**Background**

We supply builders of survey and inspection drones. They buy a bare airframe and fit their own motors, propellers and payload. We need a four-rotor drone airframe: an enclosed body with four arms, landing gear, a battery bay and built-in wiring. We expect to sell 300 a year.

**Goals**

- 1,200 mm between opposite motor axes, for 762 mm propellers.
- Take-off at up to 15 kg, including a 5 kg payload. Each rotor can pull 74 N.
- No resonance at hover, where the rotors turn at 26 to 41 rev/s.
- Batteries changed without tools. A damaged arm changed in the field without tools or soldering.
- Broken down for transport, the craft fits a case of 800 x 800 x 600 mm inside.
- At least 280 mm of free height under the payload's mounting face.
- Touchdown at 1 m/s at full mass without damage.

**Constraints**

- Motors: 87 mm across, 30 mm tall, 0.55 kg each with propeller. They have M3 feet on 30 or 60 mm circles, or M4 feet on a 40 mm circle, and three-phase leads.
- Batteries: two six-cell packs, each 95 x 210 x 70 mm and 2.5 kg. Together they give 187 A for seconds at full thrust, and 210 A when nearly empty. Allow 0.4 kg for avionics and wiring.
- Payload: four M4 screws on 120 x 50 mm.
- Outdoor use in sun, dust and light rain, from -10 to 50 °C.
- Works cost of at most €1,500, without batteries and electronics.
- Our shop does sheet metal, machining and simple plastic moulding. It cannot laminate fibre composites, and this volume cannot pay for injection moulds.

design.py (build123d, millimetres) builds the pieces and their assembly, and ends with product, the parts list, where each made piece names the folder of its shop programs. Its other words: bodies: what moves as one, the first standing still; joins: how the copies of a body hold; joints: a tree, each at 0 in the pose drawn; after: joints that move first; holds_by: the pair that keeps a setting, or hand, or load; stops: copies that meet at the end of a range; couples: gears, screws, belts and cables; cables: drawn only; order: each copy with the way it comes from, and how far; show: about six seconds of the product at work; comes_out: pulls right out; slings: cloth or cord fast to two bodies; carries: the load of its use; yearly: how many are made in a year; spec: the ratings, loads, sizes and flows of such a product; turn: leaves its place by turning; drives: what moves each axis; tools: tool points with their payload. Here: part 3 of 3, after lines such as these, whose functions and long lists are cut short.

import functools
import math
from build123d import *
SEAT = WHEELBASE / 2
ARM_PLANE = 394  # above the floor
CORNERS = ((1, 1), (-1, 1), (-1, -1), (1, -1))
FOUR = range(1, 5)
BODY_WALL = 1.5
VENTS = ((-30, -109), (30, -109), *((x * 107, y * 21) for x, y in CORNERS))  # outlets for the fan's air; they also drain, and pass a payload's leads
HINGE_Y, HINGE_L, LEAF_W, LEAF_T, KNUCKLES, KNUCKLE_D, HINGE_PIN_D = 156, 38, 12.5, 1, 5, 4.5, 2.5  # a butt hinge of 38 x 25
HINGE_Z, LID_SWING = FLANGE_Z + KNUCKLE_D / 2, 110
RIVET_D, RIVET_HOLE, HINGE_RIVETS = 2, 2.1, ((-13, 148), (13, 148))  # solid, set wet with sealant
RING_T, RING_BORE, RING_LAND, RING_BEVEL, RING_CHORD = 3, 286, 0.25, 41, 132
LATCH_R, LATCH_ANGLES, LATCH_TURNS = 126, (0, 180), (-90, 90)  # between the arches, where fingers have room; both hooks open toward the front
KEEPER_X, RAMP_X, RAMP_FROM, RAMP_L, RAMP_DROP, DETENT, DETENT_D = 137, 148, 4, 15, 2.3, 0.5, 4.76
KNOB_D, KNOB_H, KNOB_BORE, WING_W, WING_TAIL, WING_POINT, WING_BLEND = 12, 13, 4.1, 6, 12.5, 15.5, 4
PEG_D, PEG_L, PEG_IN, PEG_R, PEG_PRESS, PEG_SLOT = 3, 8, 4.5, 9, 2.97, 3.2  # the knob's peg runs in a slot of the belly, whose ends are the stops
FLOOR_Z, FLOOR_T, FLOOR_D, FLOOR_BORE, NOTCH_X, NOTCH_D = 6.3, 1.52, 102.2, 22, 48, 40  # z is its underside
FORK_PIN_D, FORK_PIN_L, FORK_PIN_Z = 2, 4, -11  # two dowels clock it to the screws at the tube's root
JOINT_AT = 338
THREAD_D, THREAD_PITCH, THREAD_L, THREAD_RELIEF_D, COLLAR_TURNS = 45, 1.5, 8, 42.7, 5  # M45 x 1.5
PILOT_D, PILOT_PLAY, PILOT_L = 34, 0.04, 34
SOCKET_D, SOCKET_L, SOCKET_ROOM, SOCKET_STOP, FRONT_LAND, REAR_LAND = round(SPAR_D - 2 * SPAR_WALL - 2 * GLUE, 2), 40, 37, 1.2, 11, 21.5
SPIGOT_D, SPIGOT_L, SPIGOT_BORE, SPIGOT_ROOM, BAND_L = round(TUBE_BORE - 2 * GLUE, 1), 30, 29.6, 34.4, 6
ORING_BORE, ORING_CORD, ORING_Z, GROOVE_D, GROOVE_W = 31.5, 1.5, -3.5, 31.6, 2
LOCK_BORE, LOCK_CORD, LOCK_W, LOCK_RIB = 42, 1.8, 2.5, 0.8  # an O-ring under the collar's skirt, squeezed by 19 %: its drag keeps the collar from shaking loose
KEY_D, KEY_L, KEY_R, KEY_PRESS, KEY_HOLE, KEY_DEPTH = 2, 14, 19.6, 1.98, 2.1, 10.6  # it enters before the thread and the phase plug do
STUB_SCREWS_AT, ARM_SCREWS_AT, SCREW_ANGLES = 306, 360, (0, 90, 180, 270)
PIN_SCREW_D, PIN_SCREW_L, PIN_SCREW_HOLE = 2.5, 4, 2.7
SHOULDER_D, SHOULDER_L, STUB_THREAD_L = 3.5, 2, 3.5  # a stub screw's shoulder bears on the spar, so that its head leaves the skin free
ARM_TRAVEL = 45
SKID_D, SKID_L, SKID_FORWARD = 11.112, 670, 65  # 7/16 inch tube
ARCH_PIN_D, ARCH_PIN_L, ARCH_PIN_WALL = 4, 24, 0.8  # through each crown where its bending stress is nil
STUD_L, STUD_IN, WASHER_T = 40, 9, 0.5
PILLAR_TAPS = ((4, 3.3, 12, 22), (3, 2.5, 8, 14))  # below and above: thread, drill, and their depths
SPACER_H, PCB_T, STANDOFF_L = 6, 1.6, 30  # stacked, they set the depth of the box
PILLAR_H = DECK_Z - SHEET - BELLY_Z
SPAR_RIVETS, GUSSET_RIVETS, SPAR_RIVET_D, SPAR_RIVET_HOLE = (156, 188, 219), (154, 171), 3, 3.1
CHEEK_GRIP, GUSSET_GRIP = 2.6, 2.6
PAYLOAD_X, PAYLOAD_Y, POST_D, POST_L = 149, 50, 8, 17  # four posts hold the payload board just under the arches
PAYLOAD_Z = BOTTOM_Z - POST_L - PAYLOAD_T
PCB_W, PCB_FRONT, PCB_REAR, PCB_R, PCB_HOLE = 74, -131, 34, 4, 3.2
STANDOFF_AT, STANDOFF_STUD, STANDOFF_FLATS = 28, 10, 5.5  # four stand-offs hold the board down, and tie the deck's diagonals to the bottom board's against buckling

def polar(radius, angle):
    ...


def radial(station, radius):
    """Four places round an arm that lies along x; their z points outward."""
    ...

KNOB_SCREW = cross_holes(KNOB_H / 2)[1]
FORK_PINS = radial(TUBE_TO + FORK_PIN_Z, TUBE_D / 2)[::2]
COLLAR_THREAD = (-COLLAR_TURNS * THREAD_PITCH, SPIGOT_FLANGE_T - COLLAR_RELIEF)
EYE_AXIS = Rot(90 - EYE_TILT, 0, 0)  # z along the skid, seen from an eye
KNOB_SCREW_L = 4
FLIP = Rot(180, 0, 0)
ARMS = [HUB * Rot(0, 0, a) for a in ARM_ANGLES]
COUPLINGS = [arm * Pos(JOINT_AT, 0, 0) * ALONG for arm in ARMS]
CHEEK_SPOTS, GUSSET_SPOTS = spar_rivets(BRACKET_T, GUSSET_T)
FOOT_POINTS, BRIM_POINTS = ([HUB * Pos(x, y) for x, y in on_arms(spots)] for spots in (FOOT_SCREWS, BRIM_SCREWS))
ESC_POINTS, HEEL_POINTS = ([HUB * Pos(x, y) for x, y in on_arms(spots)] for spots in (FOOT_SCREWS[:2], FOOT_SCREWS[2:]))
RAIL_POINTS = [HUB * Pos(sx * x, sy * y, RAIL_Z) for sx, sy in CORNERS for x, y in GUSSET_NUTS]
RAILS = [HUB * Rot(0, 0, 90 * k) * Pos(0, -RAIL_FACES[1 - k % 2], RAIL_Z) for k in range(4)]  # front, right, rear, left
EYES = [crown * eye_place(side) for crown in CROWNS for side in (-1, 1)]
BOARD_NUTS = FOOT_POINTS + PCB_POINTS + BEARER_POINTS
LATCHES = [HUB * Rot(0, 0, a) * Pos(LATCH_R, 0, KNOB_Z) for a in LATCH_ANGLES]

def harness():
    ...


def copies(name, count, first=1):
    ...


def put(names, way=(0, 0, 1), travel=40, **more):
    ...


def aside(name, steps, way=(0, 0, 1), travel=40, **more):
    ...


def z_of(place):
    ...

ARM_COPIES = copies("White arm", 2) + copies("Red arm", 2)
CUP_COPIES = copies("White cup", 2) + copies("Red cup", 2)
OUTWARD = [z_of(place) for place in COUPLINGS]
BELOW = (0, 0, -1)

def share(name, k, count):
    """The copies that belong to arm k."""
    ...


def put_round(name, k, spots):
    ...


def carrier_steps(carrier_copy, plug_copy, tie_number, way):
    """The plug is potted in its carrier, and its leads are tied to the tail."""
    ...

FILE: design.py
def spar_steps(k):
    """Bracket and spar go in through the lid's opening and slide out into the stub. The socket is bonded in from outside, its leads first, and the bush is slid up them."""
    out = OUTWARD[k - 1]
    gusset = [{"put": [f"Gusset-{k}"]}, put(share("Gusset nut", k, 2), BELOW, 5)]
    steps = [{"put": [f"Bracket-{k}"]}, put(share("Brim nut", k, 4), BELOW, 5), put(f"Spar-{k}"), *put_round("Spar rivet", k, CHEEK_SPOTS),
             *aside(f"gusset {k}", gusset), *put_round("Gusset rivet", k, GUSSET_SPOTS), {"put": [f"Felt band-{k}"], "in_place": "wound"}]
    path = [[-40 * v for v in out], [0, 0, 1.5], [-146 * v for v in out], [0, 0, 110]]
    socket = [{"put": [f"Socket-{k}"]}, put(f"Lock ring-{k}", out, 20), *aside(f"receptacle {k}", carrier_steps(f"Socket carrier-{k}", f"Stub receptacle-{k}", 2 * k - 1, out), out, 75)]
    return [{"group": f"spar {k}", "steps": steps}, {"put": [f"@spar {k}"], "path": path}, *aside(f"socket {k}", socket, out, 75), *put_round("Stub screw", k, radial(0, 0)),
            {"put": [f"Lead bush-{k}"], "path": [[-16 * v for v in out], [0, 0, 90]]}]


def bearer_steps(k):
    steps = [{"put": [f"Bearer-{k}"]}, put([f"Payload nut-{n}" for n, (x, y) in zip(FOUR, CORNERS) if (x > 0) == (k == 1)], travel=5)]
    return aside(f"bearer {k}", steps, travel=110)

def rail_steps():
    """Each rail is lowered a little inboard of its place, clear of the opening's edge."""
    front = [{"put": ["Front rail-1"]}, put(copies("Ledge nut", 4), BELOW, 5), put("Stop pad-1", (0, 1, 0), 10)]
    rear = [{"put": ["Rear rail-1"]}, put("Stop pad-2", (0, -1, 0), 10)]
    steps = [{"group": "front rail", "steps": front}, {"group": "rear rail", "steps": rear}]
    for name, place in zip(("@front rail", "Side rail-1", "@rear rail", "Side rail-2"), RAILS):
        steps.append({"put": [name], "path": [[0, 0, 18], list(12 * place.y_axis.direction), [0, 0, 40]]})
    return steps + [put(copies("Rail screw", len(RAIL_POINTS)), travel=50), put(copies("Pack receptacle", 2), travel=60), put(copies("Receptacle screw", 4), travel=50)]


def arm_steps(k):
    """The leads are soldered to both plugs on the bench, and threaded plug first through fork, tube and spigot."""
    out = OUTWARD[k - 1]
    back = [-v for v in out]
    fork = [{"put": [f"Motor fork-{k}"]}, *aside(f"bulkhead {k}", [{"put": [f"Bulkhead-{k}"]}, put(f"Motor receptacle-{k}", out, 15)], back, 30)]
    floor = [{"put": [f"Motor floor-{k}"]}, put(share("Floor nut", k, 4), travel=5)]
    cup = [{"put": [CUP_COPIES[k - 1]]}, *aside(f"floor {k}", floor, travel=90, turn={"at": list((ARMS[k - 1] * Pos(SEAT, 0, FLOOR_Z + FLOOR_T / 2)).position), "axis": out, "angle": 90})]
    spigot = [{"put": [f"Spigot-{k}"]}, put(f"Key pin-{k}", back, 40), put(f"O-ring-{k}", back, 40), put(f"Collar-{k}", out, 55)]
    steps = [{"put": [ARM_COPIES[k - 1]]}, *aside(f"fork {k}", fork, out, 25), *put_round("Fork pin", k, FORK_PINS), *aside(f"cup {k}", cup, out, 130), put(share("Floor screw", k, 4), BELOW),
             *aside(f"spigot {k}", spigot, back, 55), *put_round("Arm screw", k, radial(0, 0)), *aside(f"plug {k}", carrier_steps(f"Spigot carrier-{k}", f"Arm plug-{k}", 2 * k, back), back, 40)]
    return aside(f"arm {k}", steps, out, ARM_TRAVEL)


def arch_steps(k):
    steps = [{"put": [f"Arch-{k}"]}]
    for n in (2 * k - 1, 2 * k):
        eye = EYES[n - 1]
        steps += [put(f"Skid eye-{n}", z_of(eye * FLIP), 20), put(f"Eye screw-{n}", z_of(eye * Rot(90, 0, 0)), 10), put(f"Skid grommet-{n}", z_of(eye * EYE_AXIS), 15)]
    return aside(f"arch {k}", steps)


def order():
    board = [{"put": ["Distribution board-1"]}, put(copies("Controller receptacle", 4) + ["Avionics header-1", "Payload receptacle-1", "Damping pad-1"]), put("Flight controller-1")]
    tray = [{"put": ["Bottom board-1"]}, put(copies("Board nut", len(BOARD_NUTS)), BELOW, 5), put(copies("Pillar", 4), BELOW, 45), put(copies("Gear stud", 4), BELOW, 12)]
    deck = [{"put": ["Centre board-1"]}, {"put": copies("Strap guard", 4), "in_place": "wound"}, put("Pack pad-1")]
    payload = [{"put": ["Payload board-1"]}, put(copies("Gimbal nut", 4), travel=5), put(copies("Payload screw", 4), BELOW), put(copies("Payload post", 4))]
    receiver = [{"put": ["Receiver cradle-1"]}, put("Satellite receiver-1")]
    ring = [{"put": ["Lid ring-1"]}, put(["Hinge leaf-1", "Hinge frame-1"], BELOW), put(copies("Ring rivet", 2)), put("Gasket-1", BELOW)]
    lid = [{"put": ["Lid-1"]}, *aside("receiver", receiver, BELOW, 80), *aside("ring", ring, BELOW),
           *[put(f"Latch rod-{k}", (*polar(-1, a), 0), 15) for k, a in enumerate(LATCH_ANGLES, 1)]]
    gear = [{"put": ["Saddle-1"]}, *arch_steps(1), put("Saddle-2", BELOW), *arch_steps(2), *[put(f"Arch pin-{k}", (0, y, 0), 30) for k, (x, y) in zip(FOUR, CORNERS)],
            put(copies("Skid", 2), (0, -1, 0), SKID_L), put(["Skid plug-1", "Skid plug-3"], (0, -1, 0), 12), put(["Skid plug-2", "Skid plug-4"], (0, 1, 0), 12)]
    steps = [{"put": ["Body-1"]}, put(copies("Belly grommet", len(VENTS)) + copies("Latch grommet", 2), BELOW, 10), put("Arming button-1", travel=120), put("Button nut-1", BELOW, 15)]
    steps += aside("tray", tray, travel=130)
    for k in FOUR:
        steps += spar_steps(k)
    # The phase leads are plugged to the controllers while the brackets still lie open
    steps += [put(copies("Bracket screw", len(HEEL_POINTS)), travel=100), *bearer_steps(1), *bearer_steps(2), put(copies("Bearer screw", 4), travel=100),
              put(copies("Speed controller", 4) + ["Fan-1", "Radio receiver-1"], travel=110), put(copies("Controller screw", len(ESC_POINTS)), travel=100),
              put(copies("Fan screw", 2), BELOW, 20), put(copies("Fan nut", 2), travel=100),
              put(copies("Board spacer", 6), travel=100), *aside("board", board, travel=100), put(copies("Stand-off", 4) + copies("Board screw", 2), travel=100),
              *[put(f"Controller plug-{k}", (x, 0, 0), 12) for k, (x, y) in zip(FOUR, CORNERS)],
              *aside("deck", deck, travel=90), put(copies("Brim screw", len(BRIM_POINTS)) + copies("Stand-off screw", 4) + copies("Deck screw", 4), travel=80), *rail_steps(),
              put("Battery pack-1", travel=80), put("Battery pack-2", travel=80), {"put": copies("Pack strap", 2), "in_place": "threaded"}, put(copies("Pack plug", 2), travel=30)]
    # The latch rods go in first, turned aside, and hinge and stays are fastened with the lid open
    steps += [*aside("lid", lid, travel=130), put(copies("Flange rivet", 2), BELOW, 10), {"put": copies("Lid stay", 2), "in_place": "tied"}]
    for k, place in enumerate(LATCHES, 1):
        steps += [*aside(f"knob {k}", [{"put": [f"Latch knob-{k}"]}, put(f"Knob peg-{k}", travel=10)], BELOW, 20), put(f"Knob screw-{k}", z_of(place * KNOB_SCREW), 10)]
    steps += [*aside("payload", payload, BELOW), *aside("gear", gear, BELOW), put(copies("Gear washer", 4), BELOW), put(copies("Wing nut", 4), BELOW)]
    for k in FOUR:
        steps += arm_steps(k)
    return steps


def joins():
    pairs = [["Lid ring-1", "Lid-1", "glue"], ["Receiver cradle-1", "Lid-1", "glue"], ["Satellite receiver-1", "Receiver cradle-1", "glue"], ["Gasket-1", "Lid ring-1", "glue"],
             ["Damping pad-1", "Distribution board-1", "glue"], ["Flight controller-1", "Damping pad-1", "glue"], ["Radio receiver-1", "Bottom board-1", "glue"],
             ["Avionics header-1", "Distribution board-1", "solder"], ["Payload receptacle-1", "Distribution board-1", "solder"], ["Pack pad-1", "Centre board-1", "glue"],
             ["Stop pad-1", "Front rail-1", "glue"], ["Stop pad-2", "Rear rail-1", "glue"]]
    for k, arm_copy, cup_copy, (x, y) in zip(FOUR, ARM_COPIES, CUP_COPIES, CORNERS):
        pairs += [[f"Felt band-{k}", f"Spar-{k}", "glue"], [f"Lead bush-{k}", f"Spar-{k}", "glue"], [f"Socket-{k}", f"Spar-{k}", "glue"], *[[nut, f"Bracket-{k}", "press"] for nut in share("Brim nut", k, 4)],
                  *[[nut, f"Gusset-{k}", "press"] for nut in share("Gusset nut", k, 2)], *[[nut, f"Motor floor-{k}", "press"] for nut in share("Floor nut", k, 4)],
                  [f"Socket carrier-{k}", f"Socket-{k}", "glue"], [f"Stub receptacle-{k}", f"Socket carrier-{k}", "glue"], [f"Cable tie-{2 * k - 1}", f"Socket carrier-{k}", "tie"],
                  [f"Spigot carrier-{k}", f"Spigot-{k}", "glue"], [f"Arm plug-{k}", f"Spigot carrier-{k}", "glue"], [f"Cable tie-{2 * k}", f"Spigot carrier-{k}", "tie"],
                  [f"Spigot-{k}", arm_copy, "glue"], [f"Key pin-{k}", f"Spigot-{k}", "press"], [f"Motor fork-{k}", arm_copy, "glue"], *[[pin, f"Motor fork-{k}", "press"] for pin in share("Fork pin", k, 2)],
                  [cup_copy, arm_copy, "glue"], [cup_copy, f"Motor floor-{k}", "glue"], [f"Motor floor-{k}", f"Motor fork-{k}", "glue"],
                  [f"Bulkhead-{k}", f"Motor fork-{k}", "glue"], [f"Motor receptacle-{k}", f"Bulkhead-{k}", "glue"],
                  [f"Skid eye-{k}", f"Arch-{(k + 1) // 2}", "glue"], [f"Skid grommet-{k}", f"Skid eye-{k}", "snap"], [f"Skid-{1 if EYES[k - 1].position.X < 0 else 2}", f"Skid grommet-{k}", "press"],
                  [f"Skid plug-{k}", f"Skid-{(k + 1) // 2}", "press"], [f"Arch pin-{k}", f"Saddle-{1 + (x > 0)}", "press"], [f"Arch pin-{k}", f"Arch-{1 + (y > 0)}", "press"],
                  [f"Pillar-{k}", "Bottom board-1", "glue"], [f"Ledge nut-{k}", "Front rail-1", "press"], [f"Strap guard-{k}", "Centre board-1", "glue"],
                  [f"Payload nut-{k}", f"Bearer-{1 + (x < 0)}", "press"], [f"Gimbal nut-{k}", "Payload board-1", "press"],
                  [f"Controller receptacle-{k}", "Distribution board-1", "solder"], [f"Controller plug-{k}", f"Controller receptacle-{k}", "press"]]
    for k in (1, 2):
        pairs += [[f"Latch grommet-{k}", "Body-1", "snap"], [f"Knob peg-{k}", f"Latch knob-{k}", "press"], [f"Pack plug-{k}", f"Pack receptacle-{k}", "press"],
                  *[[f"Pack strap-{k}", held, "tie"] for held in (*copies("Battery pack", 2), *share("Strap guard", 3 - k, 2))]]
    pairs += [[nut, "Bottom board-1", "press"] for nut in copies("Board nut", len(BOARD_NUTS))]
    return pairs + [[grommet_copy, "Body-1", "snap"] for grommet_copy in copies("Belly grommet", len(VENTS))]


def made(folder, material, finish, **more):
    return {"folder": folder, "material": material, "finish": finish, **more}


def unit(name, material, finish, grams, **more):
    return {"bought": name, "material": material, "finish": finish, "grams": grams, **more}


def thread(male, d, pitch, start, end):
    return {"male": male, "d": d, "pitch": pitch, "from": list(start), "to": list(end)}


def cross_threads(z, inner, outer):
    return [thread(False, PIN_SCREW_D, 0.45, (*polar(outer / 2, a), z), (*polar(inner / 2, a), z)) for a in SCREW_ANGLES]


ALLOY, SHEET_ALLOY, SPRING_ALLOY, LAMINATE = "aluminium 6061-T6", "aluminium 5052-H32", "aluminium 7075-T6", "phenolic laminate"
WHITE, RED, CARBON, BLACK, ANODISED = "#f4f5f3 paint", "#e01510 paint", "#1b1b1d plastic", "blackened steel", "#1b1b1d anodised"
BLACK_STAINLESS = {"material": "stainless steel", "finish": BLACK}  # screws and studs go in with thread locker; none of them touches the lid
PIN_SCREW = {"bought": f"ISO7380 M{PIN_SCREW_D}x{PIN_SCREW_L}", **BLACK_STAINLESS}
M3_SCREWS = {5: ("Bracket screw", "Bearer screw", "Brim screw", "Rail screw"), 6: ("Controller screw", "Receptacle screw", "Stand-off screw"), 8: ("Deck screw",), 10: ("Floor screw", "Board screw"), 16: ("Fan screw",)}
HINGE = "brass butt hinge 38 x 25 x 1"
TURNS = {f"latch {k}.turn": turn for k, turn in enumerate(LATCH_TURNS, 1)}
LIFTS = {f"latch {k}.slide": DETENT for k in (1, 2)}
UNSCREWED, DRAWN = 360 * COLLAR_TURNS, 360 * ARM_TRAVEL / THREAD_PITCH

product = {
    "name": "Quadcopter airframe, 1.2 m wheelbase",
    "yearly": 300,
    "pieces": {
        "Body": made("body", "PP", "#f4f5f3 plastic"),
        "Lid": made("lid", "ASA", WHITE),
        "Lid ring": made("lid_ring", LAMINATE, CARBON),
        "Gasket": made("gasket", "foam", "dark grey foam"),
        "Latch rod": made("latch_rod", SHEET_ALLOY, ANODISED),
        "Latch knob": made("latch_knob", ALLOY, ANODISED, threads=[thread(False, 3, 0.5, (0, KNOB_D / 2, KNOB_H / 2), (0, KNOB_BORE / 2, KNOB_H / 2))]),
        "Receiver cradle": made("cradle", "ASA", "black plastic"),
        "White arm": made("arm", ALLOY, WHITE),
        "Red arm": made("arm", ALLOY, RED),
        "White cup": made("cup", "ASA", WHITE, inside=CARBON),
        "Red cup": made("cup", "ASA", RED, inside=CARBON),
        "Motor fork": made("motor_fork", ALLOY, ANODISED),
        "Motor floor": made("motor_floor", ALLOY, ANODISED),
        "Bulkhead": made("bulkhead", LAMINATE, CARBON),
        **{name: made("plug_carrier", "ASA", "black plastic") for name in ("Socket carrier", "Spigot carrier")},
        "Lead bush": made("lead_bush", "foam", "dark grey foam"),
        "Socket": made("socket", ALLOY, ANODISED, threads=[thread(True, THREAD_D, THREAD_PITCH, (0, 0, 0), (0, 0, -THREAD_L)), *cross_threads(STUB_SCREWS_AT - JOINT_AT, PILOT_D, SOCKET_D)]),
        "Spigot": made("spigot", ALLOY, ANODISED, threads=cross_threads(ARM_SCREWS_AT - JOINT_AT, SPIGOT_BORE, SPIGOT_D)),
        "Collar": made("collar", ALLOY, ANODISED, threads=[thread(False, THREAD_D, THREAD_PITCH, (0, 0, COLLAR_THREAD[0]), (0, 0, COLLAR_THREAD[1]))]),
        "Arch": made("arch", SPRING_ALLOY, ANODISED),
        "Skid": made("skid", SPRING_ALLOY, ANODISED),
        "Skid eye": made("skid_eye", ALLOY, "aluminium"),
        "Saddle": made("saddle", ALLOY, ANODISED),
        "Pillar": made("pillar", ALLOY, "aluminium", threads=[thread(False, 4, 0.7, (0, 0, 0), (0, 0, PILLAR_TAPS[0][2])), thread(False, 3, 0.5, (0, 0, PILLAR_H), (0, 0, PILLAR_H - PILLAR_TAPS[1][2]))]),
        "Spar": made("spar", ALLOY, "aluminium"),
        "Bracket": made("bracket", SHEET_ALLOY, "aluminium"),
        "Gusset": made("gusset", ALLOY, "aluminium"),
        "Side rail": made("side_rail", SHEET_ALLOY, "aluminium"),
        "Rear rail": made("rear_rail", SHEET_ALLOY, "aluminium"),
        "Front rail": made("front_rail", SHEET_ALLOY, "aluminium"),
        "Bearer": made("bearer", SHEET_ALLOY, "aluminium"),
        "Bottom board": made("bottom_board", ALLOY, "aluminium"),
        "Centre board": made("centre_board", ALLOY, "aluminium"),
        "Payload board": made("payload_board", ALLOY, ANODISED),
        "Pack pad": made("pack_pad", "foam", "dark grey foam"),
        "Stop pad": made("stop_pad", "foam", "dark grey foam"),
        "Damping pad": made("damping_pad", "foam", "dark grey foam"),
        "Distribution board": made("distribution_board", "FR4", "green"),
        "Stub screw": unit(f"button-head shoulder screw M{PIN_SCREW_D}, shoulder {SHOULDER_D} x {SHOULDER_L}", "stainless steel", BLACK, 0.35,
                           threads=[thread(True, PIN_SCREW_D, 0.45, (0, 0, -SHOULDER_L), (0, 0, -SHOULDER_L - STUB_THREAD_L))]),
        "Arm screw": PIN_SCREW,
        "Eye screw": PIN_SCREW,
        **{name: {"bought": f"ISO7380 M3x{length}", **BLACK_STAINLESS} for length, names in M3_SCREWS.items() for name in names},
        "Knob screw": {"bought": f"ISO4026 M3x{KNOB_SCREW_L}", **BLACK_STAINLESS},
        "Payload screw": {"bought": "ISO7380 M4x25", **BLACK_STAINLESS},
        "Fan nut": {"bought": "ISO10511 M3"},
        **{name: {"bought": "CLINCH M3"} for name in ("Board nut", "Brim nut", "Gusset nut", "Ledge nut")},
        **{name: {"bought": "CLINCH M4"} for name in ("Payload nut", "Gimbal nut")},
        "Floor nut": unit("flush self-clinching nut M3 for 1.5 sheet", "stainless steel", BLACK, 0.12, threads=[thread(False, 3, 0.5, (0, 0, 0), (0, 0, FLOOR_T))]),
        "Board spacer": unit(f"round spacer {PCB_HOLE} x 6 x {SPACER_H}", "aluminium", "aluminium", 0.33),
        "Stand-off": unit(f"hexagonal stand-off M3 x {STANDOFF_L}, male and female", "aluminium", "aluminium", 2,
                          threads=[thread(True, 3, 0.5, (0, 0, 0), (0, 0, -STANDOFF_STUD)), thread(False, 3, 0.5, (0, 0, STANDOFF_L), (0, 0, STANDOFF_L - STANDOFF_STUD))]),
        "Payload post": unit(f"round spacer 4.3 x {POST_D} x {POST_L}", "aluminium", ANODISED, 1.7),
        **{name: {"bought": f"RIVET {SPAR_RIVET_D}x{grip}", "material": SHEET_ALLOY, "finish": "aluminium"} for name, grip in (("Spar rivet", CHEEK_GRIP), ("Gusset rivet", GUSSET_GRIP))},
        "Arch pin": unit(f"slotted spring pin ISO 8752 {ARCH_PIN_D} x {ARCH_PIN_L}", "stainless spring steel 301", "stainless steel", 1.4),
        "Fork pin": {"bought": f"ISO2338 {FORK_PIN_D}x{FORK_PIN_L}", "material": "stainless steel", "finish": "stainless steel"},
        "Knob peg": {"bought": f"ISO2338 {PEG_D}x{PEG_L}", "material": "stainless steel", "finish": "stainless steel"},
        "Gear stud": {"bought": f"ROD M4x{STUD_L}", **BLACK_STAINLESS},
        "Gear washer": {"bought": "DIN137 M4", "material": "stainless steel", "finish": "stainless steel"},
        "Wing nut": {"bought": "DIN315 M4", "finish": "stainless steel"},
        "Key pin": unit(f"hardened dowel pin ISO 8734 {KEY_D} m6 x {KEY_L}", "stainless steel 420", "stainless steel", 0.35),
        "O-ring": {"bought": f"ORING {ORING_BORE}x{ORING_CORD}", "material": "rubber NBR"},
        "Lock ring": {"bought": f"ORING {LOCK_BORE}x{LOCK_CORD}", "material": "rubber NBR"},
        "Flange rivet": {"bought": f"RIVET {RIVET_D}x{LEAF_T + BODY_WALL:g}", "material": "brass", "finish": "brass"},
        "Ring rivet": {"bought": f"RIVET {RIVET_D}x{LEAF_T + RING_T:g}", "material": "brass", "finish": "brass"},
        "Lid stay": unit("braided polyester cord 2 mm, 900 N", "fabric", "black fabric", 0.8),
        "Latch grommet": unit(f"rubber grommet, bore 3.7, hole 7, panel {BODY_WALL}", "rubber EPDM", "black rubber", 0.3),
        "Hinge frame": unit(HINGE, "brass", "brass", 6.5),
        "Hinge leaf": unit(HINGE, "brass", "brass", 4.5),
        "Skid grommet": unit("rubber grommet, bore 11, hole 13.5, panel 7", "rubber EPDM", "black rubber", 1),
        "Belly grommet": unit(f"rubber grommet, bore 12, hole 15, panel {BODY_WALL}", "rubber EPDM", "black rubber", 0.7),
        "Skid plug": unit("rubber end plug for 7/16 inch tube", "rubber EPDM", "black rubber", 0.6),
        "Stub receptacle": unit("MR60-F connector, 3 poles 60 A", "PA6", "yellow plastic", 3),
        "Motor receptacle": unit("MR60-F connector, 3 poles 60 A", "PA6", "black plastic", 3),
        "Arm plug": unit("MR60-M connector, 3 poles 60 A", "PA6", "yellow plastic", 3),
        "Pack receptacle": unit("XT90E-M panel connector, 90 A, 120 A peak", "PA6", "yellow plastic", 7),
        "Controller receptacle": unit("XT60PW-M board connector, 60 A", "PA6", "yellow plastic", 3.5),
        "Payload receptacle": unit("XT30UPB-F board connector, 15 A", "PA6", "yellow plastic", 1),
        "Fan": unit("axial fan 40 x 40 x 10, 5 V 0.6 W, 12 m3/h", "PBT-GF30", "black plastic", 14),
        "Avionics header": unit("JST GH connector, 6 poles", "PA6", "white plastic", 0.3),
        "Arming button": unit("push button switch with M7 bush, 24 V 1 A", "PA6", "red plastic", 3, threads=[thread(True, 7, 0.75, (0, 0, 3), (0, 0, -BODY_WALL))]),
        "Button nut": unit("panel nut M7 x 0.75", "brass", "nickel", 0.7, threads=[thread(False, 7, 0.75, (0, 0, 0), (0, 0, 2))]),
        "Cable tie": unit("cable tie 2.5 x 60", "PA6", "black plastic", 0.15, flexible=True),
        "Felt band": unit("self-adhesive felt tape 8 x 0.4", "felt", "black fabric", 0.15),
        "Strap guard": unit("self-adhesive cloth harness tape, 22 wide", "fabric", "black fabric", 0.2),
        "Pack strap": unit("hook-and-loop battery strap 20 x 500", "fabric", "black fabric", 8),
        "Battery pack": unit("lithium battery pack 6S 22.8 V 25 Ah with 100 A fuse, protection and thermistor", "PC", "#3a3f47 plastic", 2500),
        "Pack plug": unit("XT90-S anti-spark connector, 90 A, 120 A peak", "PA6", "yellow plastic", 8),
        "Speed controller": unit("brushless speed controller 6S 60 A with mounting ears", "aluminium", ANODISED, 26),
        "Controller plug": unit("XT60-F connector, 60 A", "PA6", "yellow plastic", 3.5),
        "Flight controller": unit("flight controller 5 V 2 W with gyros, accelerometers and barometer", "ABS", "orange plastic", 40),
        "Radio receiver": unit("16-channel radio receiver 5 V 0.5 W", "ABS", "black plastic", 12),
        "Satellite receiver": unit("satellite receiver with compass 5 V 0.3 W", "ABS", "black plastic", 20),
    },
    "bodies": {
        "frame": ["Body-1"],
        "lid": ["Lid-1", "Lid ring-1", "Gasket-1", "Hinge leaf-1", "Receiver cradle-1", "Satellite receiver-1", *copies("Ring rivet", 2)],
        **{f"latch {k}": [f"Latch rod-{k}", f"Latch knob-{k}", f"Knob peg-{k}", f"Knob screw-{k}"] for k in (1, 2)},
        **{f"arm {k}": [ARM_COPIES[k - 1], CUP_COPIES[k - 1], *(f"{name}-{k}" for name in ("Motor fork", "Motor floor", "Bulkhead", "Motor receptacle", "Spigot", "Spigot carrier", "Arm plug", "Key pin", "O-ring")),
                        f"Cable tie-{2 * k}", *share("Arm screw", k, 4), *share("Floor screw", k, 4), *share("Floor nut", k, 4), *share("Fork pin", k, 2)] for k in FOUR},
        **{f"collar {k}": [f"Collar-{k}"] for k in FOUR},
    },
    "joins": joins(),
    "joints": [
        {"name": "lid", "type": "hinge", "on": "frame", "moves": "lid", "at": [0, HINGE_Y, ARM_PLANE + HINGE_Z], "axis": [-1, 0, 0], "range": [0, LID_SWING], "after": {**LIFTS, **TURNS}, "holds_by": ["Latch rod-1", "Lid ring-1"]},
        # A hook leaves its groove by lifting against the gasket and the grommet's lip
        *[{"name": f"latch {k}", "type": "turn-slide", "on": "frame", "moves": f"latch {k}", "at": list(place.position), "axis": [0, 0, 1], "range": {"slide": [0, DETENT], "turn": sorted((0, turn))},
           "after": {f"latch {k}.slide": DETENT}, "holds_by": [f"Latch grommet-{k}", f"Latch rod-{k}"]} for k, (place, turn) in enumerate(zip(LATCHES, LATCH_TURNS), 1)],
        *[{"name": f"arm {k}", "type": "slide", "on": "frame", "moves": f"arm {k}", "at": list(COUPLINGS[k - 1].position), "axis": OUTWARD[k - 1], "range": [0, ARM_TRAVEL], "comes_out": True} for k in FOUR],
        *[{"name": f"collar {k}", "type": "hinge", "on": f"arm {k}", "moves": f"collar {k}", "at": list(COUPLINGS[k - 1].position), "axis": OUTWARD[k - 1], "range": [0, DRAWN]} for k in FOUR],
    ],
    # Five turns of a collar draw its arm home or jack it off the seal; off the thread, the collar stands still and a hand pulls the arm out
    "couples": [{"follows": f"arm {k}", "drive": f"collar {k}", "ratio": THREAD_PITCH / 360, "between": [f"Socket-{k}", f"Collar-{k}"]} for k in FOUR],
    "stops": [{"joint": f"arm {k}", "at": 0, "between": [f"Spigot-{k}", f"Socket-{k}"]} for k in FOUR]
             + [{"joint": f"latch {k}.turn", "at": at, "between": [f"Knob peg-{k}", "Body-1"]} for k, turn in enumerate(LATCH_TURNS, 1) for at in (0, turn)],
    # The stays end the lid's swing, and take a push on the open lid into the centre frame
    "slings": [[stay_copy, "frame", "lid"] for stay_copy in copies("Lid stay", 2)],
    "drives": [],  # sold without motors and propellers
    "tools": [{"on": "Payload board-1", "at": [0, 0, ARM_PLANE + PAYLOAD_Z], "payload_kg": 5}],
    "carries": [{"on": ["Payload board-1"], "newtons": 49}],
    # Rails
    #   22.8 V, 10 A: the payload's XT30 outlet, behind a 10 A fuse; its lead, and its signal lead from the flight controller, leave by a belly grommet
    #   5 V, 2 A: step-down converter on the distribution board, behind a 2 A fuse, to the flight controller by the six-pole lead, with the current and voltage signals
    # Loads
    #   Each pack has its own fuse and protection. Each phase lead has a bullet plug at its controller, and the signal leads have keyed plugs; none is drawn
    #   Motor seats 1 to 4: a 60 A speed controller each (17 A in hover, 52 A at most), fed by 14 AWG and commanded by a white signal lead; three 14 AWG phases through the MR60 pair in the coupling to the receptacle in the cup's neck
    #   Fan: the flight controller's 5 V rail; it blows outside air over the frame, which spreads the controllers' 30 to 45 W
    #   Satellite receiver and compass: the flight controller's serial port, by the lead that loops past the hinge
    #   Radio receiver: the flight controller's radio input; it carries the motor cut
    #   Arming button: the flight controller's safety input, which keeps all four outputs off until it is pressed
    "cables": harness(),
    "order": order(),
    "show": [
        {"move": LIFTS, "seconds": 0.2},
        {"move": {**TURNS, **{f"collar {k}": UNSCREWED for k in FOUR}}, "seconds": 1.1},
        {"move": {"lid": LID_SWING, **{f"collar {k}": DRAWN for k in FOUR}}, "seconds": 1.5},
        {"move": {f"collar {k}": UNSCREWED for k in FOUR}, "seconds": 1},
        {"move": {"lid": 0, **{f"collar {k}": 0 for k in FOUR}}, "seconds": 1.5},
        {"move": dict.fromkeys(TURNS, 0), "seconds": 0.6},
        {"move": dict.fromkeys(LIFTS, 0), "seconds": 0.2},
    ],
    "spec": {
        "size": [954, 954, 518],
        "grams": 2800 + 400 + 5000,  # bare frame, avionics and wiring, batteries
        "volts": 22.8,
        "loads": [{"on": "Motor floor-1", "newtons": 74, "way": [0, 0, 1]}],  # twice the hover thrust at 15 kg; the four arms are alike
    },
}
